**Background**

We service low-voltage switchgear and build our own field equipment. Our crews charge, close and trip power circuit breakers by hand, standing where an arc flash could reach them. We need a portable remote switch actuator that is put on the breaker's face and then worked through a cord from a safe distance. We expect to build 60 a year. It is a mid-priced tool: safe working comes before price.

**Goals**

- Charging: a drive rated 65 N m, with 200 N at the handle over a 300 mm swing outward and down, in 4 s.
- Closing: push the lever 40 mm down with 220 N.
- Tripping: press the button 8 mm with 20 N, whatever else is commanded.
- One person fits and removes it by hand, without drilling.
- If power fails, a loaded handle must not fly back.
- At most 12 kg, and 420 mm wide, 560 mm high and 340 mm deep, moving parts included.

**Constraints**

- Supply: 24 V DC, 150 W, from our control unit. Its six-pole 14S-6 plug carries supply, return, charge, home, close and trip.
- The door is painted steel, 3 mm thick. The escutcheon is 170 x 400 mm and 4 mm proud, with 110 mm of flat door at each side.
- From the escutcheon's top edge and centreline:
  - trip button, 20 mm across, 315 mm down, 35 mm right, 38 mm proud; its place varies by 3 mm up, down and sideways;
  - close lever, its top side 95 mm down, 50 mm right, 28 mm proud, 12 mm thick, with its own stop at 50 mm;
  - lever guard centred 47 mm right, 46 mm wide, 35 mm proud, with 6 mm cross holes 158 mm down and 19 mm off the door.
- The charging handle, 12 mm wide with a 10 mm pin and clip on its left side, swings on the centreline within the escutcheon's height and stays 30 mm off the door.
- Our shop saws, turns, mills, welds, bends and prints. Local firms cut sheet, cast, mould, coat and make circuit boards.

# The design

**Three outputs of different size**

The charging handle needs a long stroke and most of the power. The close lever needs 220 N over 40 mm, or 8.8 J. The trip button needs 20 N over 8 mm, or 0.16 J, and must work regardless of the others. One motor with a selector would put a mechanism between the trip command and the button, so each output gets its own drive.

**Pulling the handle within the height limit**

A linear actuator with 300 mm of stroke is over 600 mm long when extended, and the limit is 560. A crank folds the same travel into an arc. With a 197 mm arm turning 130 degrees between its switches, the pin covers a chord of 2 x 197 x sin 65° = 357 mm. At 65 N m it pulls 65/0.197 = 330 N when the link is square to the arm.

The link must run near the centreline, which leaves 98 mm between the frame's left side and the arm. A 54 mm long motor in line with its gearbox would leave 44 mm for the whole reduction. I use a flat 200:1 spur gearhead instead, 65.5 mm thick, with the motor beside the output and a hollow shaft. A 100 W motor gives 0.38 N m at 2500 rpm, and 0.38 x 200 x 0.85 = 65 N m. The driver is set to 8 rpm, so 130 degrees takes 2.7 s.

The arm is 25.4 x 10 mm S355. At the hub's edge it sees 330 N x 184 mm = 61 N m, or 57 MPa. It is welded to a keyed 20 mm shaft. The link is two polymer rod ends on an M10 stud, and the lower one's ball, bored 10 mm, goes on the handle's pin. The crank pin's nut clamps a collar against a steel shoulder, so the ball keeps 0.2 mm of float and is never squeezed.

Unhooked at the crank's lower end, the link would hang down and make the tool 610 mm high, 50 mm too much. A 16 mm hook-and-loop strap, glued to the arm at one end, holds it folded back along the arm instead. While the link is in use, the strap is wound twice round the arm alone. There it is 3 mm thick and stays 10 mm from the handle's side as that swings past.

A brake would add mass. A relay shorts the motor's windings whenever there is no command or no power, so a loaded handle can only creep back.

**Staying on the door**

Straps need something to hook on, and plain magnets are hard to place and to pull off. Two switchable magnets, one at each side, are turned on and off by hand. Two stop blocks rest on the escutcheon's top edge and carry the weight.

The frame's top is loaded most when the handle jams on the return stroke. At the rated torque, and square to the arm, the link then pushes the frame outward and down with 330 N, on a line that passes up to 340 mm from the magnets. That is 112 N m, which could peel them off a 3 mm door. So a saddle straddles the lever's guard, and a 5 mm pin goes through the guard's holes, 185 mm above the magnets. The pin takes 330 x 340/185 = 606 N, and the magnets' end is pressed onto the door.

**Pushing the lever, pressing the button**

A solenoid for 8.8 J would be far larger than one for the button. A bought lead-screw actuator with 50.8 mm of stroke and 325 N does the closing. Its rod passes over the guard, 74 mm off the door, and a finger reaches down to the lever, 55 mm off the rod's axis. The actuator's long nut and end cap guide the rod over 46 mm at least. With a friction of 0.15, 220 N at the lever needs 220 x (1 + 2 x 0.15 x 55/46) = 299 N.

A 29 N push solenoid with 13 mm of stroke trips the breaker. Its tip rests 1.8 mm off the button, which leaves 11.2 mm for the 8 mm needed. Its bracket slides along the rail, and its slots allow at least 5.7 mm either way across it.

**A frame that can be set to the breaker**

A welded frame would fix every position before the breaker is at hand. T-slot profile, 38.1 mm square, lets brackets slide, needs no jig and bolts together through its own tapped ends. The side rails leave 177.8 mm for the 170 mm escutcheon. Slots in the magnet plates, square to the door, bring both pole faces into one plane. The lock pin's hole in the right rail fixes the saddle's height, so only its sideways place can be set.

**Making sixty a year**

Sixty sets don't pay for moulds or dies. Blocks and brackets are sawn from 6061 bar and angle and then drilled, so most are 6.35 or 12.7 mm thick. The drive plate, saddle plate and crank arm have outlines worth laser-cutting. The shaft, crank pin and collar are turned. Acetal is used where a piece touches the breaker's controls. The boxes are catalogue die castings, drilled by their supplier. Drives, magnets, switches, rod ends, handles and the receptacle are bought.

**One drive at a time, besides trip**

The trip wire runs from the receptacle straight to the solenoid. The other commands go to a relay board in the drive box. The crank gets its command only while the close actuator reports that it is parked. Trip's relay breaks that signal, so the crank stops while trip is on. Close is accepted only while the crank is home and charge and trip are off. Two cams open switches 5 degrees before each end of the crank's range.

The control cable is PTFE-insulated, 6.5 mm across, and tied along the left rail. The solenoid's cable lies in the right rail's inner slot. Grommets protect every cable where it enters a box.

**Assembly and service**

T-nuts go into the slots before the frame is closed. Then come the stops, magnets and saddle, the gearmotor with its plate and box bracket, and the crank. Boxes, solenoid and actuator follow, then cables and lids. One screw at the shaft's end frees the home cam, and the crank then slides out of the gearhead. Six screws open the drive box.

**Check against the brief**

- **Charging torque:** not shown. The 65 N m has no margin and rests on an assumed gearhead efficiency of 85%, so it must be measured, and a stronger motor fitted if it falls short.
- **Charging time:** met, 2.7 s of the 4 s allowed, if the soft start is set to add no more than 1.3 s.
- **Handle force and swing:** to be tested. The pin's 357 mm covers 300 mm, but the link is sure to give 200 N only while it stays at least 38 degrees out of line with the handle. As it nears the arm's line, or the drive gives its peak of 80 N m, the link's force can rise above the 330 N used for the frame. The link's length must be set on the handle to keep it off that line, and magnets, lock pin and saddle proved at the highest force left.
- **Closing:** not shown. 299 N of 325 N is needed at an assumed friction of 0.15, and all of it at 0.2. A test must give the guide's friction; above 0.2 the actuator must be stronger. A stroke of 50.8 mm covers the 3 mm gap and the 40 mm push.
- **Tripping:** met, 29 N and 11.2 mm, with its own wire and at least 5.7 mm of sideways adjustment.
- **Fitting by hand:** the means are there, but the hold is to be tested. Each magnet is rated at 272 kg on thick steel and pulls far less on a 3 mm door. At the end of the charging stroke the link pulls the frame outward, and about the frame's top edge the two must hold up to 330 x 485/394 = 406 N. Halfway, it lifts the frame with 330 N against a weight of 133 N, so the magnets and lock pin must also hold it down. If the magnets give way, thin-sheet ones are needed.
- **Power failure:** to be tested. The handle creeps back and isn't held. If it isn't slow enough under full load, the motor needs a brake.
- **Mass:** missed, at about 13.6 kg. Magnets and drives alone weigh 7.4 kg. Does the buyer accept the extra 1.6 kg, or pay for a lighter gearmotor, and for lighter magnets that grip a 3 mm door as well?
- **Size:** width met in operation, 377 mm of 420 while the magnet handles turn. Drawn out, the lock pin needs about 180 mm free beside the frame and makes the width about 490 mm; the buyer must say whether the 420 mm holds during fitting, and if so the pin must change. Height met, 501 mm of 560, while the link is on the handle or strapped to the arm; left hanging at the crank's lower end, it would make 610 mm. Depth to be tested on the handle, against 340 mm: 304 mm with the link hanging, 332 mm with it square to the arm, and more with a longer link.
- **Supply:** met, through a six-pole 14S-6 receptacle. If the crank ran on during a trip, 4.1 A and 1.8 A would make 142 W at the rated torque, and more than 150 W at the drive's 80 N m peak. So the relay board stops the crank while trip is on, though a loaded handle then creeps back. Of the crank's 98 W at the rated torque, 64 W is the motor's output and 34 W is lost, so at the peak it takes about 64 x 80/65 + 34 x (80/65)² = 130 W alone.
- **Fit on the breaker:** met. The magnets reach 100 mm past the escutcheon, where 110 mm is flat, the saddle clears it by 2.3 mm, and the lock pin stays within 22 mm of the door, under the handle.
- **Cost:** not costed. Parts and work must be priced for 60 a year to show whether it is mid-priced.

The most stressed aluminium is the saddle plate's narrow bridge, at about 150 MPa in the jam case, or 185 MPa at the drive's 80 N m peak.

design.py (build123d, millimetres) builds the pieces and their assembly, and ends with product, the parts list, where each made piece names the folder of its shop programs. Its other words: bodies: what moves as one, the first standing still; joins: how the copies of a body hold; joints: a tree, each at 0 in the pose drawn; holds_by: the pair that keeps a setting, or hand, or load; stops: copies that meet at the end of a range; couples: gears, screws, belts and cables; followers: pushed along until they touch; springs: their two ends; order: each copy with the way it comes from, and how far; show: about six seconds of the product at work; comes_out: pulls right out; slack: loose by nature, but captive; yearly: how many are made in a year; spec: the ratings, loads, sizes and flows of such a product; turn: leaves its place by turning; drives: what moves each axis; tools: tool points with their payload; unit: two parts of one bought reducer or screw; harnesses: wires and cables with their ends, holds and runs, cut to length. Part 1 of 3:

FILE: design.py
"""Remote switch actuator for a low-voltage power circuit breaker.

Two switchable magnets hold the frame on the breaker's face (z = 0). A crank and link work the charging
handle, a linear actuator pushes the close lever, and a solenoid presses the trip button.
"""
from math import acos, asin, atan2, cos, degrees, dist, pi, radians, sin, tan

from build123d import *


RIGHT, LEFT, FAR, NEAR, UP, DOWN = (1, 0, 0), (-1, 0, 0), (0, 1, 0), (0, -1, 0), (0, 0, 1), (0, 0, -1)
ORIGIN = (0, 0, 0)
BOTH = (-1, 1)
ON_BASE = (Align.CENTER, Align.CENTER, Align.MIN)

# Metric fasteners, by thread size
PITCH = {3: 0.5, 4: 0.7, 5: 0.8, 6: 1.0, 8: 1.25, 10: 1.5, 16: 1.5}
TAP_DRILL = {3: 2.5, 4: 3.3, 5: 4.2, 6: 5.0, 8: 6.8}
CLEAR = {3: 3.4, 4: 4.5, 5: 5.5, 6: 6.6, 8: 9.0}
SUNK_HEAD = {3: 5.6, 4: 8.96, 5: 11.2, 6: 13.44, 8: 17.92}
CAP_HEAD = {4: 7, 5: 8.5, 6: 10, 8: 13, 10: 16}
BUTTON_HEAD = {6: (10.5, 3.3), 8: (14, 4.4)}
PAN_HEAD = {3: (5.6, 2.4), 4: (8, 3.1)}
CAP_KEY = {4: 3, 5: 4, 6: 5, 8: 6, 10: 8}
LOW_KEY = {4: 2.5, 5: 3, 6: 4, 8: 5}
NUT = {3: (5.5, 2.4, 4), 4: (7, 3.2, 5), 5: (8, 4.7, 6.2), 6: (10, 5.2, 7), 8: (13, 6.8, 9.2), 10: (16, 8.4, 11.4)}  # flats, height, height with insert
WASHER, WASHER_T = {6: (12, 6.4), 8: (16, 8.4)}, 1.6  # outside, bore
RUN_OUT = 3  # pitches that a blind hole is drilled past its thread

# Stock
PLATE = 6.35
BAR = 12.7
SEAM = 0.4  # parting lines on bought parts

# Rails: 15 series T-slot profile
RAIL, RAIL_R = 38.1, 3
SLOT_W, SLOT_LIP, SLOT_ROOM, SLOT_SHOULDER, RAIL_CORE = 8.2, 3.2, 18, 11, 6.6
RAIL_VOID, RAIL_VOID_AT = 5.8, 14
FRAME_W, RAIL_L = 254, 419.1
SIDE_X, RAIL_X, INNER_X, RAIL_Z = FRAME_W / 2, (FRAME_W - RAIL) / 2, FRAME_W / 2 - RAIL, RAIL / 2
CROSS_Y = PLATE + RAIL_L + RAIL / 2
RAIL_THREAD = 22
CORNER_BORE, CORNER_HOLES = 14, [(-RAIL / 2, SIDE_X + s * RAIL_X, 0) for s in BOTH]
T_NUT_L, T_NUT_W, T_NUT_T, T_NUT_STEP = 20, 13.5, 5.2, 2.8

# End plate
END_HOLES = [(s * RAIL_X, 0, RAIL_Z) for s in BOTH]
SPARE_HOLES = [(-54.5 + s * BAR, 0, 23) for s in BOTH]
CLAMP_XS, CLAMP_SCREW_Z = (-55, 33.5), 31.5
CLAMP_HOLES = [(x, 0, CLAMP_SCREW_Z) for x in CLAMP_XS]
CLAMP_W, CLAMP_T, CLAMP_RISE, CLAMP_R = 12.7, 1.6, 11, 5.5
CABLE_D, CONTROL_CABLE_D, MOTOR_CABLE_D, THIN_CABLE_D = 6, 6.5, 7, 4.2

# Stop blocks, which rest on the breaker's escutcheon
STOP_L, STOP_X = 50.8, 63
STOP_Y = CROSS_Y - RAIL / 2 - BAR
STOP_HOLES = [(s * 14.5, 0, RAIL_Z) for s in BOTH]
STOP_BORE, HEAD_BORE, HEAD_SINK = 14, 11, 6.5

# Magnets and their plates
MAGNET_W, MAGNET_L, MAGNET_H, MAGNET_CAP = 52, 75, 49, 16
MAGNET_PLATE_L, MAGNET_PLATE_H, PLATE_LIFT = 127, 50.8, 3.2
MAGNET_X, MAGNET_Y = SIDE_X + PLATE + MAGNET_W / 2, PLATE + MAGNET_PLATE_L / 2
MAGNET_HOLE_Y, MAGNET_HOLE_Z, MAGNET_HOLE_DEPTH = 28, 27, 12
MAGNET_SLOT_Y, MAGNET_SLOT_L = 52, 17
MAGNET_PLATE_HOLES = [(0, s * MAGNET_HOLE_Y, MAGNET_HOLE_Z - PLATE_LIFT) for s in BOTH]
MAGNET_PLATE_SLOTS = [(0, s * MAGNET_SLOT_Y, RAIL_Z - PLATE_LIFT) for s in BOTH]
MAGNET_END_HOLES = [(-20.5, 13), (20.5, 13), (-20.5, 39.5), (20.5, 39.5), (0, 36)]
MAGNET_CAP_SCREWS = [(a * 14, b * 28.5) for a in BOTH for b in BOTH]
DISC_D, DISC_H, DISC_Z, DISC_GAP, PRONG_R, STOP_PIN_R = 49, 20, 7.5, 0.2, 19, 13
TEE_Z, TEE_D, TEE_L, TEE_STEM, STEM_D, TEE_SCREW_Z = 96.5, 21, 58, 17, 10, 79

# Both boxes are catalogue die castings with lap-jointed lids
BOX_R, BOX_DRAFT, LID_T, LID_EDGE = 5, 1.5, 4, 1.5
LID_INSET, LID_THREAD, POST_R = 5, 8, 4
LID_TOP, LIP_W, LIP_H, LIP_PLAY = 2.4, 1.2, 1.5, 0.2

# Connector box; the receptacle is a MIL-DTL-5015 box mount, shell 14S
CBOX_W, CBOX_L, CBOX_H, CBOX_WALL, CBOX_FLOOR = 38, 93, 27, 2, 2.5
CBOX_Y = 47.5
CBOX_SCREWS = [(a * (CBOX_W / 2 - LID_INSET), b * (CBOX_L / 2 - LID_INSET)) for a in BOTH for b in BOTH]
CBOX_FEET = [(0, y, CBOX_FLOOR) for y in (-2, 24)]
CBOX_PORT_YS, CBOX_PORT_Z = (-25.5, 28), 12.5
GROMMET_HOLE, GROMMET_D, GROMMET_LIP = 12, 17, 2.5
SOCKET_Y, SOCKET_FLANGE, SOCKET_FLANGE_T, SOCKET_PITCH, SOCKET_D, SOCKET_H, SOCKET_HOLE = -20.5, 30.2, 3, 23, 22.2, 17, 19.5
SOCKET_BORE, SOCKET_REAR, CUP_Z = 17.2, 7, -10
SOCKET_SCREWS = [(a * SOCKET_PITCH / 2, SOCKET_Y + b * SOCKET_PITCH / 2) for a in BOTH for b in BOTH]
CONTACTS = {**{pin: (4.6 * sin(k * 2 * pi / 5), 4.6 * cos(k * 2 * pi / 5)) for k, pin in enumerate("ABCDE")}, "F": (0, 0)}

# Gearmotor. Its pieces have x along the rails, y up, and z along the crank's axis from the drive plate inward
AXIS_Y, AXIS_Z = 179, 92
GEAR_SQUARE, GEAR_T, GEAR_SEAM, GEAR_R = 90, 65.5, 49, 4
MOTOR_AT, MOTOR_L, MOTOR_R = 102, 54, 10
BOLT_SQUARE = 73.6
GEAR_BOLTS = [(a * BOLT_SQUARE / 2, b * BOLT_SQUARE / 2) for b in BOTH for a in BOTH]
MOTOR_BOLTS = [(MOTOR_AT + u, v) for u, v in GEAR_BOLTS]
GEAR_WALL, GEAR_FLOOR, GEAR_SIDE, GEAR_WEB, MOTOR_ROOM, MOTOR_END = 3, 4, 9, 5, 80, 8
STAGES = [(1.5, 50, 15, 38.5, 17), (1, 60, 16, 27, 10.5), (0.8, 64, 16, 18, 8), (0.6, 60, 15, 10, 7)]  # module, wheel, pinion, z, width: 200 to 1
COUNTER_BEARINGS = [(12, 28, 7), *2 * [(8, 19, 6)]]  # bore, outside, width: 16001 on the slowest countershaft, 698 on the others
SECOND_DIP = 14  # degrees that the second countershaft lies below the third: its wheel passes the motor screw's boss
HOLLOW_D, HOLLOW_BORE, HOLLOW_OUT = 30, 20, 2
OUTLET_Z, OUTLET_DROP = -37, 5
CRANK_RANGE = (-10, 130)  # the hanging link stays clear of the breaker and of the end plate
OVERRUN = 5  # the cams open their switches this far before each end

# Drive plate and box bracket
FOOT_V, FOOT_TOP, FOOT_END, PLATE_BACK = PLATE_LIFT - AXIS_Z, -50, 140, 54
FOOT_HOLES = [(u, RAIL_Z - AXIS_Z) for u in (-15, 55, 125)]
DRIVE_PLATE_T = 8  # one diameter of thread for the gearhead bolts
WINDOW_US, WINDOW_H, RELIEF_L, RELIEF_W = (-33, 17), 66, 46, 17
BRACKET_W, BRACKET_H, BRACKET_L, BRACKET_R = 38.1, 25.4, 177.8, 3
BRACKET_X, BRACKET_Y = -SIDE_X + GEAR_T + PLATE, AXIS_Y - GEAR_SQUARE / 2

# Drive box, about the middle of its underside
BOX_W, BOX_L, BOX_H = 120, 188, 52
BOX_WALL = 2.4
BOX_AT = Vector(-113.5, 222, 145)
BOX_SCREWS = [(a * (BOX_W / 2 - LID_INSET), b * (BOX_L / 2 - LID_INSET)) for a in BOTH for b in (-1, 0, 1)]
BOX_FEET = [(29, y, BOX_WALL) for y in range(-76, 77, 38)]
BRACKET_TAPS = [(BOX_AT.X + x - BRACKET_X, BOX_AT.Y + y - BRACKET_Y, 0) for x, y, _ in BOX_FEET]
BRACKET_HOLES = [(0, AXIS_Y + u - BRACKET_Y, AXIS_Z + v - BOX_AT.Z) for u, v in GEAR_BOLTS[2:]]
STANDOFF_D, STANDOFF_H = 4.2, 10
BOARD_W, BOARD_L, BOARD_T, BOARD_AT = 96, 84, 1.6, (-1, 40)
BOARD_HOLES = [(a * (BOARD_W / 2 - 5), b * (BOARD_L / 2 - 5)) for a in BOTH for b in BOTH]
DRIVER_W, DRIVER_L, DRIVER_H, DRIVER_BASE, DRIVER_AT = 92, 54, 20, 2, (-2, -54)
DRIVER_HOLES = [(a * 42, b * 20) for a in BOTH for b in BOTH]
DRIVER_HALL, DRIVER_POWER = (-24, 20, 24), (13, 20, 26)  # socket mouths
STANDOFFS = [(cx + x, cy + y, 0) for (cx, cy), holes in ((BOARD_AT, BOARD_HOLES), (DRIVER_AT, DRIVER_HOLES)) for x, y in holes]
REAR_PORT_XS, REAR_PORT_Z = (-39, -RAIL_X - BOX_AT.X, 32), 36  # motor, control and actuator cables
SIDE_PORT_Y, SIDE_PORT_Z = 65, 32
EARTH_Y, EARTH_Z = -66, 20  # the user's own bonding lead goes between its two washers
BLANK_Y, BLANK_Z = 32, 37  # a screw closes a spare hole
NAME_W, NAME_L, NAME_T, NAME_AT = 76, 35, 1.5, (17.5, 67.5)  # it ends before the corner screw

# Limit switch: large basic switch with holes 25.4 apart, terminals upward
SWITCH_L, SWITCH_H, SWITCH_T, SWITCH_PITCH, SWITCH_SPACER = 49, 18, 17.5, 25.4, 2
SWITCH_Y, SWITCH_Z, SWITCH_HOLE_V = -14, 8, 4  # on the drive box
SWITCH_HOLES = [(s * SWITCH_PITCH / 2, SWITCH_HOLE_V) for s in BOTH]
SWITCH_PIVOT, SWITCH_LEVER, SWITCH_DROOP, BUTTON_U, TERMINAL_US = (19, -12), 56, 28, -7, (-19, 19)
LEVER_W, LEVER_T = 4, 0.8

# Home switch: sealed miniature switch behind the drive plate
HOME_W, HOME_L, HOME_T, HOME_AT = 16, 28, 10.3, (40, 6)
HOME_HOLES = [(-5.15, -11.1), (5.15, 11.1)]
HOME_PIVOT, HOME_LEVER, HOME_FREE = (-11, 11), 26, 15  # the lever stands 15 degrees off, opens the switch after 8.5 +-2.5, and may go 18
HOME_TAPS = [(HOME_AT[0] + u, HOME_AT[1] + v) for u, v in HOME_HOLES]
FLOOR_PORT = (-SIDE_X - DRIVE_PLATE_T - HOME_T / 2 - BOX_AT.X, -14, BOX_WALL)

# Crank. The shaft's origin is the shoulder that bears on the hollow shaft
CRANK_R, CRANK_ANGLE, ARM_W, ARM_T = 197, 22, 25.4, 10
HUB_D, HUB_L, HUB_Z = 25.4, 30.5, GEAR_T + HOLLOW_OUT
FIT = 0.03  # sliding fits, taken off the shaft
JOURNAL_L, SHAFT_THREAD = 73, 20
SPIGOT_D, SPIGOT_FLAT, SPIGOT_PLAY = 16, 6, 0.2
WELD_BEVEL = 2  # the weld that fills it all round is not drawn
KEY_W, KEY_L, KEY_DEPTH, KEY_AT = 6, 40, 3.5, -26  # DIN 6885
CAM_D, CAM_T, CAM_AT, LOBE_R, LOBE_W, LOBE_ROOT = 38.1, 9.5, 8.5, 42, 8, 3.5
LOBE_DWELL = 43  # degrees over which the lobe keeps the switch open
HUB_FLAT, HUB_FLAT_W = 11.7, 6  # the cam's set screw bears here and clocks it
HOME_CAM_R, HOME_CAM_T, HOME_HUB_D, HOME_HUB_L, HOME_RECESS, HOME_RECESS_D = 14, 5.5, 27, 8, 4, 20.1
NOSE_AT, NOSE_R, NOSE_LEAD = 26, 3, 2  # the nose leads the arm by 2 degrees
DOWEL_D, DOWEL_L, DOWEL_AT, DOWEL_IN, DOWEL_HOLE, DOWEL_HOLE_L = 3, 8, 7, 5, 3.1, 3  # it bottoms in the shaft and clocks the home cam
LEAD_IN = 0.5

# Link: two polymer rod ends, ISO 12240-4 series E, bore 10
BALL_BORE, BALL_FLOAT = 10, 0.2
PIN_BODY_D, PIN_BODY_L, PIN_NOSE, PIN_CONE, COLLAR_L, COLLAR_BORE = 19, 14, 13, 1.5, 3, 8.1
PILOT_D, PILOT_L, PILOT_PLAY, PIN_THREAD, PIN_TAIL, PIN_SHANK = 12, 3, 0.05, 11, 13.5, 2
EYE_D, EYE_W, BALL_D, BALL_W, ROD_END_L, ROD_END_THREAD = 29, 7, 16, 9, 46, 22
PIN_SHOULDER = PIN_BODY_L + BALL_W + BALL_FLOAT
STUD_L = 58
LINK_L, LINK_LEAN = 2 * ROD_END_L + 2 * NUT[10][1], 8
BALL_SWIVEL = 9.5  # each way, between the pin's nose and the collar
STRAP_W, STRAP_T, STRAP_AT = 16, 3, CRANK_R - LINK_L + 30  # two turns of tape, where the lower shank of the folded link lies

# Trip solenoid and its bracket
ANGLE_X, ANGLE_W, ANGLE_H, ANGLE_L = 61.5, 63.5, 101.6, 76.2
SOLENOID_AT = Vector(35, 98, 81)
CAN_D, CAN_H, SOLENOID_FOOT = 49, 65, 2
PLUNGER_D, PLUNGER_TOP, TRIP_STROKE = 22.5, 88, 13
CORE_H, CAN_WALL, CAN_END = 16, 2.5, 5
FOOT_SCREWS = [(s * 28.5, z) for z in (12, 45) for s in BOTH]
SLOT_L = 25.4
ANGLE_SLOTS = [(RAIL_X - 2.5 - ANGLE_X, s * 28.5, PLATE) for s in BOTH]
ANGLE_TAPS = [(0, y, SOLENOID_AT.Z + z - RAIL) for y, z in FOOT_SCREWS]
SPRING_WIRE, SOLENOID_LEAD_Z = 1.2, 22
CAN_PORTS, CAN_PIN_ANGLE, CAN_PIN_Z = [(16, s * 8) for s in BOTH], -75, 3
TIP_D, TIP_L, TIP_THREAD, NOTCH_DEPTH = 19, 36, 15, 5.5
PUSH_ROD_OUT = 18

# Saddle, which straddles the close lever's guard, and the pin that locks it there
SADDLE_X, SADDLE_Y, SADDLE_L, SADDLE_PAD_L = 10.5, 245, 50.8, 79
CLOSE_X, CLOSE_Z = 50, 74
GUIDE_W, GUIDE_END, GUIDE_FLARE, GUIDE_LEAD = 27, 14, 2.5, 7  # the finger's way through the saddle
SADDLE_SLOTS = [(RAIL_X - SADDLE_X, y, PLATE) for y in (13.5, 67)]
CHEEK_XS, CHEEK_H, CHEEK_SCREW_YS, CHEEK_THREAD = (BAR / 2, 67.5), 31.75, (30, 43), 12
LOCK_Y = 10  # beyond the close lever's travel
LOCK_D, LOCK_HOLE, LOCK_MOUTH, LOCK_CHAMFER = 5, 5.2, 7, 0.8
LOCK_TIP_X, LOCK_STRAIGHT, LOCK_BEND_R, LOCK_BEND, LOCK_LEG, LOCK_DROOP = -19, 162, 10, 45, 11, 30
DETENT_L = 15
LOCK_COLLAR_D, LOCK_COLLAR_L = 12, 6  # it meets the rail when the pin is home

# Close actuator, about its rod's axis at the back of the gear case
CLOSE_Y, CLOSE_STROKE = 452, 50.8
CASE_R, CASE_L, CLOSE_MOTOR_Z, CLOSE_MOTOR_D, CLOSE_MOTOR_L = 20, 22, 40, 38.5, 75
TUBE_W, TUBE_L, ROD_D, ROD_OUT = 29, 95, 20, 147
THROUGH_BOLTS = [(0, s * 14.5) for s in BOTH]
FIELD_ZS = (10, 52)
END_CAP_T, END_CAP_SCREWS, STRIP_Y, STRIP_W = 4, [(s * 9.5, 15) for s in BOTH], 17, 10
CASE_TAPS = [(x, CLOSE_MOTOR_Z + y, CASE_L) for x, y in THROUGH_BOLTS] + [(x, y, CASE_L) for x, y in END_CAP_SCREWS]
STUB_L, STUB_HOLE_Y, STUB_HOLE = 32, 23, 6.2
CLOSE_GEARS, SCREW_D, SCREW_LEAD = (0.4, 83, 17), 10, 3  # module, wheel, pinion: two stages, 24 to 1
SLIDER_W, SLIDER_L, SLIDER_SPIGOT_D, SLIDER_SPIGOT_L = 22.8, 42, 16, 15  # the long nut and the end cap take the finger's moment
SLIDER_AT = CASE_L + TUBE_L - CLOSE_STROKE - SLIDER_L
END_SWITCH_INSET = 7  # from each end of the nut's way to the middle of its switch
CLOSE_LEAD, BOOT_NECK, BOOT_L = Vector(-cos(radians(40)), 0, sin(radians(40))), 7, 9
BASE_W, BASE_L = 76.2, 66
BASE_Y = CROSS_Y - RAIL / 2
MOUNT_T, MOUNT_H, MOUNT_POST, MOUNT_BOLT_X = 25.4, 44.45, 36, 27.5
MOUNT_SINK = 8
MOUNT_Y, MOUNT_AXIS = BASE_Y + BASE_L - MOUNT_T, CLOSE_Z - RAIL - PLATE
BASE_HOLES = [(s * MOUNT_BOLT_X, y, PLATE) for y in (RAIL / 2, BASE_L - MOUNT_T / 2) for s in BOTH]
MOUNT_HOLES = [(s * MOUNT_BOLT_X, MOUNT_T / 2, BAR) for s in BOTH]
MOUNT_CROSS_HOLE = (-MOUNT_POST / 2, CLOSE_Y + STUB_HOLE_Y - MOUNT_Y, MOUNT_AXIS)
FINGER_Y, FINGER_W, FINGER_TOP, FINGER_DROP, FINGER_SLIT, FINGER_BOLT_Z = 316, 25.4, 20, 66, 1.5, 14.5
REBATE_Z, REBATE = -24, 8
SHOE_T, SHOE_H = 3, 22  # at full stroke a lever 12 thick fits between shoe and lock pin
SHOE_HOLES = [(s * 6.35, SHOE_H / 2) for s in BOTH]

# Carrying handles: length, height
BOX_HANDLE, RAIL_HANDLE = (150, 43), (214, 48)
HANDLE_W, HANDLE_FOOT, HANDLE_INSET, HANDLE_SEAT = 26, 24, 11, 12
BOX_HANDLE_AT, RAIL_HANDLE_Y = (-36, 8), 276
LID_HANDLE_HOLES = [(BOX_HANDLE_AT[0], BOX_HANDLE_AT[1] + s * (BOX_HANDLE[0] / 2 - HANDLE_INSET), LID_T) for s in BOTH]
TIE_BASE, TIE_H = 19, 5


# ---------------------------------------------------------------- features

def at(point, out=UP, along=None):
    """A place whose z points out of a face."""
    return Plane(point, x_dir=along, z_dir=out).location


def on(points, out=UP):
    return Locations(*[at(point, out) for point in points])


def level(points, z):
    return [(x, y, z) for x, y in points]


def polar(r, angle):
    return r * cos(radians(angle)), r * sin(radians(angle))


def rod(points, way, d, length, mode=Mode.ADD):
    """A round boss from each point along a direction."""
    with on(points, way):
        Cylinder(d / 2, length, align=ON_BASE, mode=mode)


def bore(points, way, d, depth):
    rod(points, way, d, depth, Mode.SUBTRACT)


def blind_thread(points, way, size, depth):
    bore(points, way, size, depth)
    bore(points, way, TAP_DRILL[size], depth + RUN_OUT * PITCH[size])


def block(xs, ys, zs, mode=Mode.ADD):
    with Locations((xs[0], ys[0], zs[0])):
        Box(xs[1] - xs[0], ys[1] - ys[0], zs[1] - zs[0], align=Align.MIN, mode=mode)


def span(width):
    return -width / 2, width / 2


def half_section(points):
    """The (radius, z) outline of a round piece."""
    with BuildSketch(Plane.XZ) as section:
        with BuildLine():
            Polyline(*points, close=True)
        make_face()
    return section.sketch


def gear_section(module, teeth, z):
    """Involute spur teeth at 20 degrees, one of them on +x."""
    pitch_r = module * teeth / 2
    base, tip, root = pitch_r * cos(radians(20)), pitch_r + module, pitch_r - 1.25 * module
    involute = lambda r: degrees(tan(acos(base / r)) - acos(base / r))
    half = lambda r: 85 / teeth + involute(pitch_r) - involute(max(r, base))
    with BuildLine() as tooth:
        for s in BOTH:
            ThreePointArc(*[polar(r, s * half(r)) for r in (max(base, root), pitch_r, tip)])
            if root < base:
                Line(polar(root, s * half(root)), polar(base, s * half(root)))
        Line(polar(tip, -half(tip)), polar(tip, half(tip)))
        Line(polar(root, half(root)), polar(root, 360 / teeth - half(root)))
    with BuildSketch(Plane.XY.offset(z)) as section:
        add(Face(Wire([edge.rotate(Axis.Z, 360 * k / teeth) for k in range(teeth) for edge in tooth.edges()])))
    return section.sketch


def box_wall(size, height, z):
    """How far a box's drafted outside lies from its middle at a height."""
    return size / 2 - (height - z) * tan(radians(BOX_DRAFT))


def side_wall(y, z, width=BOX_W, height=BOX_H):
    """A place on a box's drafted inner side, with x along the rails."""
    return at((box_wall(width, height, z), y, z), WALL_OUT, FAR)


def spot(place, *point):
    """A point of a placed piece, in the frame that it is placed in."""
    return tuple((place * Pos(*point)).position)


WALL_OUT, WALL_IN = ((s * cos(radians(BOX_DRAFT)), 0, -s * sin(radians(BOX_DRAFT))) for s in (1, -1))
CBOX_PORTS = [side_wall(y, CBOX_PORT_Z, CBOX_W, CBOX_H) for y in CBOX_PORT_YS]
REAR_PORTS = [at((x, box_wall(BOX_L, BOX_H, REAR_PORT_Z), REAR_PORT_Z), (0, *polar(1, -BOX_DRAFT))) for x in REAR_PORT_XS]
SIDE_PORT, EARTH_PORT, BLANK_PORT = side_wall(SIDE_PORT_Y, SIDE_PORT_Z), side_wall(EARTH_Y, EARTH_Z), side_wall(BLANK_Y, BLANK_Z)
SWITCH_SEAT = side_wall(SWITCH_Y, SWITCH_Z)
SWITCH_PORT, SWITCH_TAP = (SWITCH_SEAT * Pos(*hole) for hole in SWITCH_HOLES)  # the far screw meets a lid post, which is tapped for it


def bearing_of(a, b):
    return degrees(atan2(b[1] - a[1], b[0] - a[0]))


def gear_centres():
    """The five axes of the gearhead, from the output to the motor."""
    gaps = [module * (wheel + pinion) / 2 for module, wheel, pinion, _, _ in STAGES]
    step = lambda start, gap, angle: (start[0] + polar(gap, angle)[0], start[1] + polar(gap, angle)[1])
    third, motor = (gaps[0], 0), (MOTOR_AT, 0)
    second = step(third, gaps[1], -SECOND_DIP)
    left = dist(second, motor)
    swing = degrees(acos((gaps[2] ** 2 + left ** 2 - gaps[3] ** 2) / (2 * gaps[2] * left)))
    return [(0, 0), third, second, step(second, gaps[2], bearing_of(second, motor) + swing), motor]


def meshed(centres, pairs):
    """The angle at which each shaft's pinion meshes with the wheel before it."""
    angles = [CRANK_ANGLE]
    for a, b, (wheel, pinion) in zip(centres, centres[1:], pairs):
        line = bearing_of(a, b)
        angles.append(line + 180 + 180 / pinion - (angles[-1] - line) * wheel / pinion)
    return angles


CENTRES = gear_centres()
PHASES = meshed(CENTRES, [stage[1:3] for stage in STAGES])
CLOSE_CENTRES = [(0, k * CLOSE_MOTOR_Z / 2) for k in range(3)]
CLOSE_PHASES = meshed(CLOSE_CENTRES, [CLOSE_GEARS[1:]] * 2)


# ---------------------------------------------------------------- frame

def rail_section():
    lip, floor = RAIL / 2 - SLOT_LIP, SLOT_ROOM / 2 - SLOT_SHOULDER + RAIL_CORE
    side = [(floor, RAIL_CORE), (SLOT_ROOM / 2, SLOT_SHOULDER), (SLOT_ROOM / 2, lip), (SLOT_W / 2, lip), (SLOT_W / 2, RAIL / 2)]
    with BuildSketch(Plane.XZ) as section:
        RectangleRounded(RAIL, RAIL, RAIL_R)
        with PolarLocations(0, 4):
            Polygon(*side, *[(-x, y) for x, y in reversed(side)], align=None, mode=Mode.SUBTRACT)
        with GridLocations(2 * RAIL_VOID_AT, 2 * RAIL_VOID_AT, 2, 2):
            RectangleRounded(RAIL_VOID, RAIL_VOID, 1, mode=Mode.SUBTRACT)
        Circle(TAP_DRILL[8] / 2, mode=Mode.SUBTRACT)
    return section.sketch


def make_left_rail():
    with BuildPart() as rail:
        extrude(rail_section(), RAIL_L, dir=FAR)
        bore([ORIGIN], FAR, 8, RAIL_THREAD)
        bore([(0, RAIL_L, 0)], NEAR, 8, RAIL_THREAD)
    return rail.part


def make_right_rail():
    with BuildPart() as rail:
        add(make_left_rail())
        with on([(RAIL / 2, SADDLE_Y + LOCK_Y - PLATE, 0)], RIGHT):
            Hole(CLEAR[5] / 2)
    return rail.part


def make_cross_rail():
    with BuildPart() as rail:
        extrude(rail_section(), FRAME_W, dir=FAR)
        with on(CORNER_HOLES, LEFT):
            CounterBoreHole(CLEAR[8] / 2, CORNER_BORE / 2, RAIL / 2 - RAIL_CORE)
    return rail.part


def make_end_plate():
    with BuildPart() as plate:
        block(span(FRAME_W), (0, PLATE), (0, RAIL))
        with on(END_HOLES, NEAR):
            CounterSinkHole(CLEAR[8] / 2, SUNK_HEAD[8] / 2, counter_sink_angle=90)
        with on(SPARE_HOLES, NEAR):
            CounterSinkHole(CLEAR[6] / 2, SUNK_HEAD[6] / 2, counter_sink_angle=90)
        with on(CLAMP_HOLES, NEAR):
            Hole(4 / 2)
    return plate.part


def make_stop_block():
    with BuildPart() as stop:
        block(span(STOP_L), (0, BAR), (0, RAIL))
        with on(STOP_HOLES, NEAR):
            CounterBoreHole(CLEAR[6] / 2, STOP_BORE / 2, HEAD_SINK)
    return stop.part


def make_magnet_plate():
    """Its upright slots let both pole faces be set in one plane."""
    with BuildPart() as plate:
        with BuildSketch(Plane.YZ):
            Rectangle(MAGNET_PLATE_L, MAGNET_PLATE_H, align=(Align.CENTER, Align.MIN))
            with Locations(*[(y, z) for _, y, z in MAGNET_PLATE_SLOTS]):
                SlotOverall(MAGNET_SLOT_L, CLEAR[8], rotation=90, mode=Mode.SUBTRACT)
        extrude(amount=PLATE)
        with on(MAGNET_PLATE_HOLES, LEFT):
            CounterSinkHole(CLEAR[6] / 2, SUNK_HEAD[6] / 2, counter_sink_angle=90)
    return plate.part


def make_handle(length, height):
    end, grip = length / 2, height - 11
    with BuildPart() as handle:
        with BuildSketch(Plane.YZ):
            with BuildLine():
                for s in BOTH:
                    Polyline((s * (end - HANDLE_FOOT - 2), grip - 16), (s * (end - HANDLE_FOOT), 0), (s * end, 0), (s * (end - 2), height - 24))
                    Bezier((s * (end - 2), height - 24), (s * (end - 4.2), height), (s * (end - 34), height))
                    Bezier((s * (end - HANDLE_FOOT - 2), grip - 16), (s * (end - HANDLE_FOOT - 3.7), grip), (s * (end - 44), grip))
                Line((34 - end, height), (end - 34, height))
                Line((44 - end, grip), (end - 44, grip))
            make_face()
        extrude(amount=HANDLE_W / 2, both=True)
        fillet([e for e in handle.edges() if abs(e.center().X) > 1 and e.center().Z > 1], 3)
        with BuildSketch(Plane.XY.offset(height)):
            with GridLocations(4, 0, 5, 1):
                SlotOverall(length - 72, 1.6, rotation=90)
        extrude(amount=-0.6, mode=Mode.SUBTRACT)
        with Locations(*[(0, s * (end - HANDLE_INSET), height) for s in BOTH]):
            CounterBoreHole(8.5 / 2, 13.6 / 2, height - HANDLE_SEAT)
        bore([(0, -end, 9)], FAR, 3, 1.5)  # gate mark
    return handle.part


# ---------------------------------------------------------------- switchable magnet (bought)

def make_magnet_housing():
    with BuildPart() as housing:
        Box(MAGNET_W, MAGNET_L, MAGNET_H, align=ON_BASE)
        chamfer(housing.edges().filter_by(Axis.Z), 0.8)
        bore([(0, 0, DISC_Z)], UP, DISC_D, MAGNET_H)
        bore([(-MAGNET_W / 2, 0, -19)], RIGHT, 50, MAGNET_W)  # notch between the poles
        for s in BOTH:
            bore([(x, s * MAGNET_L / 2, z) for x, z in MAGNET_END_HOLES], (0, -s, 0), 6, 9)
            bore([(s * MAGNET_W / 2, b * MAGNET_HOLE_Y, MAGNET_HOLE_Z) for b in BOTH], (-s, 0, 0), 6, MAGNET_HOLE_DEPTH)
        bore(level(MAGNET_CAP_SCREWS, MAGNET_H), DOWN, 5, MAGNET_HOLE_DEPTH)
    return housing.part


def make_magnet_cap():
    with BuildPart() as cap:
        with BuildSketch():
            RectangleRounded(MAGNET_W, MAGNET_L, 2.5)
        extrude(amount=MAGNET_CAP)
        fillet(cap.edges().group_by(Axis.Z)[-1], 2)
        Hole(STEM_D / 2 + 0.05)
        bore([ORIGIN], UP, DISC_D - 2, 5)
        with BuildSketch(Plane.XY.offset(5)):  # half-turn track of the stop pin
            SlotArc(Edge.make_circle(STOP_PIN_R, start_angle=0, end_angle=180), 4.1)
        extrude(amount=4, mode=Mode.SUBTRACT)
        with Locations(*level(MAGNET_CAP_SCREWS, MAGNET_CAP)):
            CounterSinkHole(CLEAR[5] / 2, SUNK_HEAD[5] / 2, counter_sink_angle=90)
        bore([(0, -MAGNET_L / 2, MAGNET_CAP / 2)], FAR, 4.5, 8)
    return cap.part


def make_fixed_disc():
    with BuildPart() as disc:
        Cylinder(DISC_D / 2, DISC_H, align=ON_BASE)
    return disc.part


def make_turning_disc():
    with BuildPart() as disc:
        Cylinder(DISC_D / 2 - DISC_GAP, DISC_H, align=ON_BASE)
        bore([(s * PRONG_R, 0, DISC_H) for s in BOTH], DOWN, 4, 10)
    return disc.part


def make_magnet_stem():
    """The stem with its two-pronged drive bar and stop pin."""
    with BuildPart() as stem:
        block(span(2 * PRONG_R + 6), span(STEM_D + 2), (0, 4.9))
        rod([(s * PRONG_R, 0, 0) for s in BOTH], DOWN, 4, 10)
        rod([(STOP_PIN_R, 0, 0)], UP, 4, 8.5)
        rod([ORIGIN], UP, STEM_D, TEE_SCREW_Z + 6 - MAGNET_H)
        bore([(-STEM_D / 2, 0, TEE_SCREW_Z - MAGNET_H)], RIGHT, 4, STEM_D)
    return stem.part


def make_magnet_handle():
    foot, screw = MAGNET_H + MAGNET_CAP + 0.2 - TEE_Z, TEE_SCREW_Z - TEE_Z
    with BuildPart() as handle:
        Cylinder(TEE_D / 2, TEE_L, rotation=(90, 0, 0))
        fillet(handle.edges().filter_by(GeomType.CIRCLE), 4.5)
        with GridLocations(0, TEE_L, 1, 2):
            Box(TEE_D, 2 * SEAM, SEAM, mode=Mode.SUBTRACT)
        revolve(half_section([(0, foot), (11, foot), (11, foot + 1), (TEE_STEM / 2, foot + 2.5), (TEE_STEM / 2, 0), (0, 0)]), Axis.Z)
        bore([(0, 0, foot)], UP, STEM_D, screw + 6 - foot)
        with on([(TEE_STEM / 2, 0, screw)], RIGHT):
            CounterBoreHole(CLEAR[4] / 2, 4.2, 0.5, TEE_STEM / 2)
    return handle.part


# ---------------------------------------------------------------- boxes (bought; their supplier drills them to drawing)

def box_room(width, length, wall, screws, z, inset=0):
    """The inside of a box: a post stands at each lid screw."""
    with BuildSketch(Plane.XY.offset(z)) as room:
        Rectangle(width - 2 * wall, length - 2 * wall)
        for x, y in screws:
            with Locations((x + LID_INSET * ((x > 0) - (x < 0)), y + LID_INSET * ((y > 0) - (y < 0)))):
                RectangleRounded(2 * (LID_INSET + POST_R), 2 * (LID_INSET + POST_R), POST_R / 2, mode=Mode.SUBTRACT)
        fillet([v for v in room.vertices() if abs(v.X) > width / 2 - wall - 0.01 or abs(v.Y) > length / 2 - wall - 0.01], LID_INSET + POST_R / 2 - wall - 0.5)
        if inset:
            offset(amount=-inset)
    return room.sketch


def cast_box(width, length, height, wall, floor, screws):
    with BuildPart() as box:
        with BuildSketch(Plane.XY.offset(height)):
            RectangleRounded(width, length, BOX_R)
        extrude(amount=-height, taper=BOX_DRAFT)
        fillet(box.edges().group_by(Axis.Z)[0], LID_EDGE)
        extrude(box_room(width, length, wall, screws, height), floor - height, taper=BOX_DRAFT, mode=Mode.SUBTRACT)
        fillet(box.edges().filter_by_position(Axis.Z, floor - 0.01, floor + 0.01), 1)
        blind_thread(level(screws, height), DOWN, 3, LID_THREAD)
    return box.part


def cast_lid(width, length, wall, screws):
    with BuildPart() as lid:
        with BuildSketch():
            RectangleRounded(width, length, BOX_R)
        extrude(amount=LID_T)
        fillet(lid.edges().group_by(Axis.Z)[-1], LID_EDGE)
        extrude(box_room(width, length, wall, screws, 0, LIP_PLAY), -LIP_H)
        extrude(box_room(width, length, wall, screws, LID_T - LID_TOP, LIP_PLAY + LIP_W), -LID_T, mode=Mode.SUBTRACT)
        with Locations(*level(screws, LID_T)):
            CounterSinkHole(CLEAR[3] / 2, SUNK_HEAD[3] / 2, counter_sink_angle=90)
    return lid.part


def make_connector_box():
    with BuildPart() as box:
        add(cast_box(CBOX_W, CBOX_L, CBOX_H, CBOX_WALL, CBOX_FLOOR, CBOX_SCREWS))
        bore(CBOX_FEET, DOWN, CLEAR[6], CBOX_FLOOR)
        with Locations(*CBOX_PORTS):
            Hole(GROMMET_HOLE / 2, CBOX_WALL + 1)
    return box.part


def make_connector_lid():
    with BuildPart() as lid:
        add(cast_lid(CBOX_W, CBOX_L, CBOX_WALL, CBOX_SCREWS))
        with Locations((0, SOCKET_Y)):
            Hole(SOCKET_HOLE / 2)
        with Locations(*SOCKET_SCREWS):
            Hole(CLEAR[3] / 2)
    return lid.part


def make_drive_box():
    with BuildPart() as box:
        add(cast_box(BOX_W, BOX_L, BOX_H, BOX_WALL, BOX_WALL, BOX_SCREWS))
        bore(STANDOFFS, UP, STANDOFF_D, BOX_WALL)
        bore(BOX_FEET, DOWN, CLEAR[6], BOX_WALL)
        bore([FLOOR_PORT], DOWN, GROMMET_HOLE, BOX_WALL)
        for ports, d in (([*REAR_PORTS, SIDE_PORT], GROMMET_HOLE), ([EARTH_PORT], CLEAR[8]), ([SWITCH_PORT], CLEAR[4]), ([BLANK_PORT], CLEAR[3])):
            with Locations(*ports):
                Hole(d / 2, BOX_WALL + 1)
        with Locations(SWITCH_TAP):
            Hole(4 / 2, LID_INSET + POST_R + 1)
    return box.part


def make_drive_lid():
    with BuildPart() as lid:
        add(cast_lid(BOX_W, BOX_L, BOX_WALL, BOX_SCREWS))
        with Locations(*LID_HANDLE_HOLES):
            Hole(CLEAR[8] / 2)
    return lid.part


def make_name_plate():
    with BuildPart() as plate:
        with BuildSketch():
            RectangleRounded(NAME_W, NAME_L, 1)
        extrude(amount=NAME_T)
    return plate.part


def make_relay_board():
    with BuildPart() as board:
        Box(BOARD_W, BOARD_L, BOARD_T, align=ON_BASE)
        with Locations(*BOARD_HOLES):
            Hole(3.2 / 2)
    return board.part


def make_motor_driver():
    with BuildPart() as driver:
        Box(DRIVER_W, DRIVER_L, DRIVER_BASE, align=ON_BASE)
        with Locations(*DRIVER_HOLES):
            Hole(CLEAR[3] / 2)
        Box(DRIVER_W - 18, DRIVER_L, DRIVER_H, align=ON_BASE)
        with Locations((0, -12, DRIVER_H)), GridLocations(7, 0, 11, 1):
            Box(2, 30, 6, align=ON_BASE)
        for (x, y, z), width in ((DRIVER_HALL, 17), (DRIVER_POWER, 34)):
            block((x - width / 2, x + width / 2), (y - 12, y), (DRIVER_H, 2 * z - DRIVER_H))
    return driver.part


def make_receptacle_shell():
    with BuildPart() as shell:
        with BuildSketch():
            RectangleRounded(SOCKET_FLANGE, SOCKET_FLANGE, 3.5)
            with GridLocations(SOCKET_PITCH, SOCKET_PITCH, 2, 2):
                Circle(3.2 / 2, mode=Mode.SUBTRACT)
        extrude(amount=SOCKET_FLANGE_T)
        crest, root = SOCKET_D / 2, SOCKET_D / 2 - 0.7
        coupling = [(crest if k % 2 else root, 5 + k * 1.27 / 2) for k in range(17)]  # 7/8-20 UNEF, drawn as rings
        revolve(half_section([(0, -SOCKET_REAR), (9.5, -SOCKET_REAR), (9.5, 0), (root, 0), *coupling, (root, SOCKET_H), (0, SOCKET_H)]), Axis.Z)
        Hole(SOCKET_BORE / 2)
        block(span(1.6), (SOCKET_BORE / 2 - 1, SOCKET_BORE / 2 + 0.5), (5, SOCKET_H - 1))
    return shell.part


def make_receptacle_insert():
    with BuildPart() as insert:
        rod([(0, 0, -SOCKET_REAR)], UP, SOCKET_BORE, SOCKET_REAR + 5)
        with Locations(*CONTACTS.values()):
            Hole(1.1)
    return insert.part


def make_receptacle_contact():
    with BuildPart() as contact:
        revolve(half_section([(0, CUP_Z), (1.1, CUP_Z), (1.1, 5), (0.8, 5), (0.8, 12.5), (0.4, 13), (0, 13)]), Axis.Z)
    return contact.part


# ---------------------------------------------------------------- gearmotor (bought

def gearhead_half(outer, seam):
    """Case or cover, from its outer face to the seam."""
    inward = 1 if seam > outer else -1
    way, floor = (0, 0, inward), outer + inward * GEAR_FLOOR
    with BuildPart() as half:
        with BuildSketch(Plane.XY.offset(outer)):
            with Locations((MOTOR_AT / 2, 0)):
                RectangleRounded(MOTOR_AT + GEAR_SQUARE, GEAR_SQUARE, GEAR_R)
        extrude(amount=seam - outer)
        fillet(half.edges().filter_by_position(Axis.Z, outer - 0.01, outer + 0.01), 1.5)
        chamfer(half.edges().filter_by_position(Axis.Z, seam - 0.01, seam + 0.01), LEAD_IN)
        with BuildSketch(Plane.XY.offset(floor)):
            with Locations((MOTOR_AT / 2, 0)):
                RectangleRounded(MOTOR_AT + GEAR_SQUARE - 2 * GEAR_WALL, GEAR_SQUARE - 2 * GEAR_WALL, 3 * GEAR_R)
            with Locations(*GEAR_BOLTS, *MOTOR_BOLTS):
                Circle(6.5, mode=Mode.SUBTRACT)
        extrude(amount=seam - floor, mode=Mode.SUBTRACT)
        rod([(0, 0, outer)], way, 52, GEAR_SIDE)
        bore([(0, 0, outer)], way, 42, GEAR_SIDE)
        for centre, (_, outside, width) in zip(CENTRES[1:4], COUNTER_BEARINGS):
            rod([(*centre, outer)], way, outside + 7, GEAR_SIDE)
            bore([(*centre, outer + inward * GEAR_SIDE)], (0, 0, -inward), outside, width + 0.5)
        with Locations(*GEAR_BOLTS):
            Hole(8.5 / 2)
    return half.part


def make_gearhead_case():
    with BuildPart() as case:
        add(gearhead_half(0, GEAR_SEAM))
        bore([(MOTOR_AT, 0, 0)], UP, 14, GEAR_SIDE)
        bore(level(MOTOR_BOLTS, 0), UP, 6, 16)
    return case.part


def make_gearhead_cover():
    return gearhead_half(GEAR_T, GEAR_SEAM)


def make_ring(inside, outside, width):
    """A sealed ball bearing of a bought unit."""
    step = (outside - inside) / 8
    with BuildPart() as ring:
        Cylinder(outside / 2, width, align=ON_BASE)
        Hole(inside / 2 + 0.02)
        with BuildSketch(Plane.XY, Plane.XY.offset(width - 0.4)):
            Circle(outside / 2 - step)
            Circle(inside / 2 + step, mode=Mode.SUBTRACT)
        extrude(amount=0.4, mode=Mode.SUBTRACT)
    return ring.part


def make_lip_seal(shaft, outside, width):
    """Its lip is drawn free, inside the shaft that it grips."""
    r, rim = shaft / 2, outside / 2
    with BuildPart() as seal:
        revolve(half_section([(r + 1, 0), (rim, 0), (rim, width), (rim - 1.2, width), (rim - 1.2, 0.8), (r + 1.5, 0.8), (r + 1, width - 0.2), (r - 0.7, width - 0.6)]), Axis.Z)
    return seal.part


def make_output_gear():
    module, wheel, _, z, width = STAGES[0]
    with BuildPart() as gear:
        extrude(gear_section(module, wheel, z), width, dir=UP)
        bore([(0, 0, z), (0, 0, z + (width + GEAR_WEB) / 2)], UP, module * (wheel - 9), (width - GEAR_WEB) / 2)
        rod([(0, 0, -HOLLOW_OUT)], UP, HOLLOW_D, GEAR_T + 2 * HOLLOW_OUT)
        rod([(0, 0, GEAR_SIDE + 0.1)], UP, HOLLOW_D + 3, GEAR_T - 2 * GEAR_SIDE - 0.2)
        Hole(HOLLOW_BORE / 2)
        block((0, HOLLOW_BORE / 2 + 2.8), span(KEY_W + FIT), (-HOLLOW_OUT, HUB_Z), Mode.SUBTRACT)
    return gear.part


def make_countershaft(stage):
    """The pinion of one stage and the wheel of the next faster one."""
    (slow, _, pinion, pinion_z, pinion_w), (fast, wheel, _, wheel_z, wheel_w) = STAGES[stage:stage + 2]
    journal, _, width = COUNTER_BEARINGS[stage]
    with BuildPart() as shaft:
        extrude(gear_section(slow, pinion, pinion_z), pinion_w, dir=UP)
        extrude(gear_section(fast, wheel, wheel_z), wheel_w, dir=UP)
        bore([(0, 0, wheel_z)], UP, fast * (wheel - 9), wheel_w - GEAR_WEB)
        rod([(0, 0, GEAR_SIDE + 0.1)], UP, journal + 2, GEAR_T - 2 * GEAR_SIDE - 0.2)
        rod([(0, 0, GEAR_SIDE - width)], UP, journal, GEAR_T - 2 * (GEAR_SIDE - width))
    return shaft.part


def make_motor_housing():
    with BuildPart() as housing:
        with BuildSketch():
            RectangleRounded(GEAR_SQUARE, GEAR_SQUARE, MOTOR_R)
        extrude(amount=MOTOR_END - MOTOR_L)
        with BuildSketch(Plane.XY.offset(OUTLET_Z)):
            with Locations((-15, -GEAR_SQUARE / 2)):
                RectangleRounded(30, 4 * OUTLET_DROP, 4)
        extrude(amount=8, both=True)
        bore([(0, 0, -GEAR_SIDE)], DOWN, MOTOR_ROOM, MOTOR_L)
        bore([(0, 0, -GEAR_SIDE)], UP, 24, 6)
        Hole(14 / 2)
        with Locations(*GEAR_BOLTS):
            Hole(CLEAR[6] / 2)
    return housing.part


def make_motor_end_cover():
    with BuildPart() as cover:
        with BuildSketch():
            RectangleRounded(GEAR_SQUARE, GEAR_SQUARE, MOTOR_R)
        extrude(amount=MOTOR_END)
        chamfer(cover.edges().filter_by(Plane.XY), LEAD_IN)
        bore([(0, 0, MOTOR_END)], DOWN, 24, 6.5)
        with on(level(GEAR_BOLTS, 0), DOWN):
            CounterBoreHole(CLEAR[6] / 2, HEAD_BORE / 2, 6)
    return cover.part


def make_motor_stator():
    with BuildPart() as stator:
        with BuildSketch():
            Circle(MOTOR_ROOM / 2)
            Circle(35, mode=Mode.SUBTRACT)
            with PolarLocations(28, 12):
                Rectangle(16, 6)
            Circle(21, mode=Mode.SUBTRACT)
        extrude(amount=9, both=True)
    return stator.part


def make_motor_winding():
    with BuildPart() as winding:
        with PolarLocations(28.5, 12):
            Box(10, 11.5, 25)
            Box(10, 6, 18, mode=Mode.SUBTRACT)
        revolve(half_section([(30, 12), (32, 12), (32, 14), (30, 14)]), Axis.Z)
    return winding.part


def make_hall_board():
    with BuildPart() as board:
        Cylinder(MOTOR_ROOM / 2 - 4, BOARD_T, align=ON_BASE)
        Hole(14)
        with PolarLocations(18, 3, angular_range=180):
            Box(3, 4, 7, align=ON_BASE)
    return board.part


def make_motor_rotor():
    module, _, pinion, z, width = STAGES[-1]
    with BuildPart() as rotor:
        extrude(gear_section(module, pinion, z - 1), width + 1, dir=UP)
        rod([(0, 0, z - 1)], DOWN, 12, MOTOR_L + z - 3)
        rod([(0, 0, -GEAR_SIDE - 0.1)], DOWN, 15, MOTOR_L - MOTOR_END - GEAR_SIDE - 0.2)
        with Locations((0, 0, -MOTOR_L / 2)):
            Cylinder(20.5, 20)
    return rotor.part


# ---------------------------------------------------------------- charging drive

def make_drive_plate():
    edge = GEAR_SQUARE / 2
    with BuildPart() as plate:
        with BuildSketch() as outline:
            Polygon((-edge, FOOT_V), (FOOT_END, FOOT_V), (FOOT_END, FOOT_TOP), (PLATE_BACK, FOOT_TOP), (PLATE_BACK, edge), (-edge, edge), align=None)
            fillet(outline.vertices(), 3)
            with Locations((sum(WINDOW_US) / 2, 0)):
                RectangleRounded(WINDOW_US[1] - WINDOW_US[0], WINDOW_H, 14, mode=Mode.SUBTRACT)
            with Locations(*FOOT_HOLES):
                Circle(CLEAR[8] / 2, mode=Mode.SUBTRACT)
            with Locations(*[((a + b) / 2, v) for (a, v), (b, _) in zip(FOOT_HOLES, FOOT_HOLES[1:])]):
                SlotOverall(RELIEF_L, RELIEF_W, mode=Mode.SUBTRACT)
        extrude(amount=DRIVE_PLATE_T)
        with Locations(*GEAR_BOLTS):
            Hole(8 / 2)
        with Locations(*HOME_TAPS):
            Hole(3 / 2)
    return plate.part


def bracket_section():
    with BuildSketch(Plane.XZ) as section:
        Rectangle(BRACKET_W, PLATE, align=Align.MAX)
        Rectangle(PLATE, BRACKET_H, align=Align.MAX)
        fillet([v for v in section.vertices() if v.X < -1 and v.Y < -1], BRACKET_R)
    return section.sketch


def make_box_bracket():
    with BuildPart() as bracket:
        extrude(bracket_section(), BRACKET_L, dir=FAR)
        bore(BRACKET_TAPS, DOWN, 6, PLATE)
        bore(BRACKET_HOLES, LEFT, CLEAR[8], PLATE)
    return bracket.part


def make_crank_shaft():
    journal, hub, spigot = (HOLLOW_BORE - FIT) / 2, (HUB_D - FIT) / 2, (SPIGOT_D - SPIGOT_PLAY) / 2
    end = HUB_L + ARM_T
    with BuildPart() as shaft:
        revolve(half_section([(0, -JOURNAL_L), (journal - LEAD_IN, -JOURNAL_L), (journal, LEAD_IN - JOURNAL_L), (journal, 0), (hub - LEAD_IN, 0), (hub, LEAD_IN),
                              (hub, HUB_L - WELD_BEVEL), (hub - WELD_BEVEL, HUB_L), (spigot, HUB_L), (spigot, end - LEAD_IN), (spigot - LEAD_IN, end), (0, end)]), Axis.Z)
        block((SPIGOT_FLAT - SPIGOT_PLAY / 2, hub), span(HUB_D), (HUB_L, end), Mode.SUBTRACT)
        with BuildSketch(Plane.YZ.offset(HOLLOW_BORE / 2 - KEY_DEPTH)):
            with Locations((0, KEY_AT)):
                SlotOverall(KEY_L, KEY_W, rotation=90)
        extrude(amount=KEY_W, mode=Mode.SUBTRACT)
        with Locations((0, 0, CAM_AT + CAM_T / 2)):
            block((HUB_FLAT, hub), span(HUB_D), span(HUB_FLAT_W), Mode.SUBTRACT)
        blind_thread([(0, 0, -JOURNAL_L)], UP, 8, SHAFT_THREAD)
        bore([(DOWEL_AT, 0, -JOURNAL_L)], UP, DOWEL_D, DOWEL_IN)
    return shaft.part


def make_key():
    with BuildPart() as key:
        with BuildSketch(Plane.YZ):
            SlotOverall(KEY_L, KEY_W, rotation=90)
        extrude(amount=KEY_W)
    return key.part


def make_crank_arm():
    """Clocked on the shaft by a flat, and TIG welded to it."""
    with BuildPart() as arm:
        with BuildSketch():
            with Locations((CRANK_R / 2, 0)):
                SlotCenterToCenter(CRANK_R, ARM_W)
        extrude(amount=ARM_T)
        with BuildSketch():
            Circle(SPIGOT_D / 2)
            with Locations((SPIGOT_FLAT, 0)):
                Rectangle(SPIGOT_D, SPIGOT_D, align=(Align.MIN, Align.CENTER), mode=Mode.SUBTRACT)
        extrude(amount=ARM_T, mode=Mode.SUBTRACT)
        with Locations((CRANK_R, 0, ARM_T)):
            CounterBoreHole(CLEAR[8] / 2, PILOT_D / 2, PILOT_L + LEAD_IN)
            CounterSinkHole(PILOT_D / 2, PILOT_D / 2 + LEAD_IN, PILOT_L, 90)
    return arm.part


def make_limit_cam():
    corner = degrees(asin(LOBE_W / 2 / LOBE_R))
    with BuildPart() as cam:
        with BuildSketch() as outline:
            Circle(CAM_D / 2)
            with BuildLine():
                rim = CenterArc((0, 0), LOBE_R, -LOBE_DWELL - corner, LOBE_DWELL + 2 * corner)
                Polyline(rim @ 1, polar(LOBE_W / 2, 90), polar(LOBE_W / 2, -90 - LOBE_DWELL), rim @ 0)
            make_face()
            fillet(outline.vertices().sort_by_distance(ORIGIN)[-2:], 1.5)
            fillet([v for v in outline.vertices() if abs(Vector(v).length - CAM_D / 2) < 0.01], LOBE_ROOT)
        extrude(amount=CAM_T)
        Hole(HUB_D / 2)
        chamfer([e for e in cam.edges().filter_by(GeomType.CIRCLE) if abs(e.radius - HUB_D / 2) < 0.01], LEAD_IN)
        bore([(0, CAM_D / 2, CAM_T / 2)], NEAR, 5, CAM_D / 2)  # set screw
    return cam.part

def make_home_cam():
    """Doweled to the shaft, which it also keeps in the gearhead"""
    flank = degrees(acos((HOME_CAM_R - NOSE_R) / NOSE_AT))
    (bx, by), (nx, ny) = polar(HOME_CAM_R, flank), polar(NOSE_R, flank)
    with BuildPart() as cam:
        with BuildSketch():
            with BuildLine():
                ThreePointArc((bx, by), (-HOME_CAM_R, 0), (bx, -by))
                Line((bx, -by), (NOSE_AT + nx, -ny))
                ThreePointArc((NOSE_AT + nx, -ny), (NOSE_AT + NOSE_R, 0), (NOSE_AT + nx, ny))
                Line((NOSE_AT + nx, ny), (bx, by))
            make_face()
        extrude(amount=HOME_CAM_T)
        rod([(0, 0, HOME_CAM_T)], UP, HOME_HUB_D, HOME_HUB_L)
        bore([(0, 0, HOME_CAM_T + HOME_HUB_L)], DOWN, HOME_RECESS_D, HOME_RECESS)
        chamfer(cam.edges().group_by(Axis.Z)[-1].sort_by(SortBy.RADIUS)[0], LEAD_IN)
        bore([(*polar(DOWEL_AT, -NOSE_LEAD), HOME_CAM_T + HOME_HUB_L - HOME_RECESS)], DOWN, DOWEL_HOLE, DOWEL_HOLE_L)
        with on([ORIGIN], DOWN):
            CounterSinkHole(CLEAR[8] / 2, SUNK_HEAD[8] / 2, counter_sink_angle=90)
    return cam.part


def make_crank_pin():
    """Bolted to the arm. Its nut draws the collar against the journal's shoulder, so the polymer ball isn't squeezed; the coned nose lets the link lean."""
    pilot, body, journal = (PILOT_D - PILOT_PLAY) / 2, PIN_BODY_D / 2, (BALL_BORE - PILOT_PLAY) / 2
    end = PIN_SHOULDER + PIN_TAIL
    with BuildPart() as pin:
        revolve(half_section([(0, -PILOT_L), (pilot - LEAD_IN, -PILOT_L), (pilot, LEAD_IN - PILOT_L), (pilot, 0), (body, 0), (body, PIN_BODY_L - PIN_CONE),
                              (PIN_NOSE / 2, PIN_BODY_L), (journal, PIN_BODY_L), (journal, PIN_SHOULDER), (4, PIN_SHOULDER), (4, end - 1), (3, end), (0, end)]), Axis.Z)
        blind_thread([(0, 0, -PILOT_L)], UP, 8, PIN_THREAD)
    return pin.part


def make_link_collar():
    with BuildPart() as collar:
        Cylinder(PIN_NOSE / 2, COLLAR_L, align=ON_BASE)
        Hole(COLLAR_BORE / 2)
    return collar.part


def make_link_strap():
    """Wound twice round the arm. Unwound, it also goes round the unhooked link and holds it there."""
    with BuildPart() as strap:
        with BuildSketch(Plane.YZ):
            RectangleRounded(ARM_W + 2 * STRAP_T, ARM_T + 2 * STRAP_T, STRAP_T)
            Rectangle(ARM_W, ARM_T, mode=Mode.SUBTRACT)
        extrude(amount=STRAP_W / 2, both=True)
    return strap.part


def make_rod_end():
    with BuildPart() as end:
        Cylinder(EYE_D / 2, EYE_W, rotation=(0, 90, 0))
        fillet(end.edges().filter_by(GeomType.CIRCLE), 1)
        revolve(half_section([(0, -12), (3.2, -12), (3.4, -17), (7.8, -22), (7.8, 8 - ROD_END_L), (9, 7 - ROD_END_L), (9, -ROD_END_L), (0, -ROD_END_L)]), Axis.Z)
        with BuildSketch(Plane.YZ):
            Polygon((-11, -8), (-6, -23), (6, -23), (11, -8), align=None)
        extrude(amount=EYE_W / 2 - 0.5, both=True)
        Sphere(BALL_D / 2 + 0.05, rotation=(0, 90, 0), mode=Mode.SUBTRACT)
        bore([(0, 0, -ROD_END_L)], UP, 10, ROD_END_THREAD)
    return end.part


def make_rod_end_ball():
    with BuildPart() as ball:
        Sphere(BALL_D / 2)
        Box(BALL_D, BALL_D, BALL_W, mode=Mode.INTERSECT)
        Hole(BALL_BORE / 2)
        chamfer(ball.edges().filter_by(GeomType.CIRCLE).group_by(SortBy.RADIUS)[0], LEAD_IN)
    return ball.part


def lever_ears(pivot, toward):
    """Two ears on a switch's body, and the pin between them."""
    for s in BOTH:
        with Locations((pivot[0] + toward[0], pivot[1] + toward[1], s * (LEVER_W / 2 + 0.5))):
            Box(5, 5, 0.8)
    rod([(*pivot, -LEVER_W / 2 - 0.5)], UP, 1.5, LEVER_W + 1)


def make_limit_switch():
    with BuildPart() as switch:
        with BuildSketch():
            RectangleRounded(SWITCH_L, SWITCH_H, 2)
            with Locations(*SWITCH_HOLES):
                Circle(4.2 / 2, mode=Mode.SUBTRACT)
        extrude(amount=SWITCH_T / 2, both=True)
        bore([(BUTTON_U, -SWITCH_H / 2, 0)], FAR, 5.6, 9)
        bore([(u, SWITCH_H / 2, 0) for u in TERMINAL_US], NEAR, 4, 5)
        lever_ears(SWITCH_PIVOT, (0, 1))
    return switch.part


def make_terminal_screw():
    with BuildPart() as screw:
        revolve(half_section([(0, -5), (2, -5), (2, 0), (4.2, 0), (4.2, 0.8), (2, 0.8), (2, 1.8), (3.8, 1.8), (3.8, 3), (2.5, 4), (0, 4)]), Axis.Z)
        block(span(8), span(1), (2.8, 4), Mode.SUBTRACT)
    return screw.part


def make_switch_lever(length):
    with BuildPart() as lever:
        with BuildSketch():
            Rectangle(length, LEVER_T, align=(Align.MIN, Align.CENTER))
            Circle(1.6)
            Circle(0.8, mode=Mode.SUBTRACT)
        extrude(amount=LEVER_W / 2, both=True)
    return lever.part


def make_switch_button():
    with BuildPart() as button:
        rod([(BUTTON_U, 2 - SWITCH_H / 2, 0)], NEAR, LEVER_W, 2 * SWITCH_H)
        split(bisect_by=Plane((*SWITCH_PIVOT, 0), z_dir=(*polar(1, 90 + SWITCH_DROOP), 0)).offset(LEVER_T / 2))
    return button.part


def make_switch_spacer():
    with BuildPart() as spacer:
        with BuildSketch():
            RectangleRounded(SWITCH_L, SWITCH_H, 2)
            with Locations(*SWITCH_HOLES):
                Circle(CLEAR[4] / 2, mode=Mode.SUBTRACT)
        extrude(amount=SWITCH_SPACER)
    return spacer.part


def make_home_switch():
    with BuildPart() as switch:
        with BuildSketch():
            RectangleRounded(HOME_W, HOME_L, 2)
            with Locations(*HOME_HOLES):
                Circle(3.1 / 2, mode=Mode.SUBTRACT)
        extrude(amount=HOME_T / 2, both=True)
        lever_ears(HOME_PIVOT, (1, 0))
    return switch.part


# ---------------------------------------------------------------- trip solenoid

def make_solenoid_bracket():
    with BuildPart() as bracket:
        with BuildSketch(Plane.XZ):
            Rectangle(ANGLE_W, PLATE, align=Align.MIN)
            Rectangle(PLATE, ANGLE_H, align=Align.MIN)
        extrude(amount=ANGLE_L / 2, both=True)
        with BuildSketch():
            with Locations(*[slot[:2] for slot in ANGLE_SLOTS]):
                SlotOverall(SLOT_L, CLEAR[8])
        extrude(amount=PLATE, mode=Mode.SUBTRACT)
        bore(ANGLE_TAPS, RIGHT, 4, PLATE)
    return bracket.part
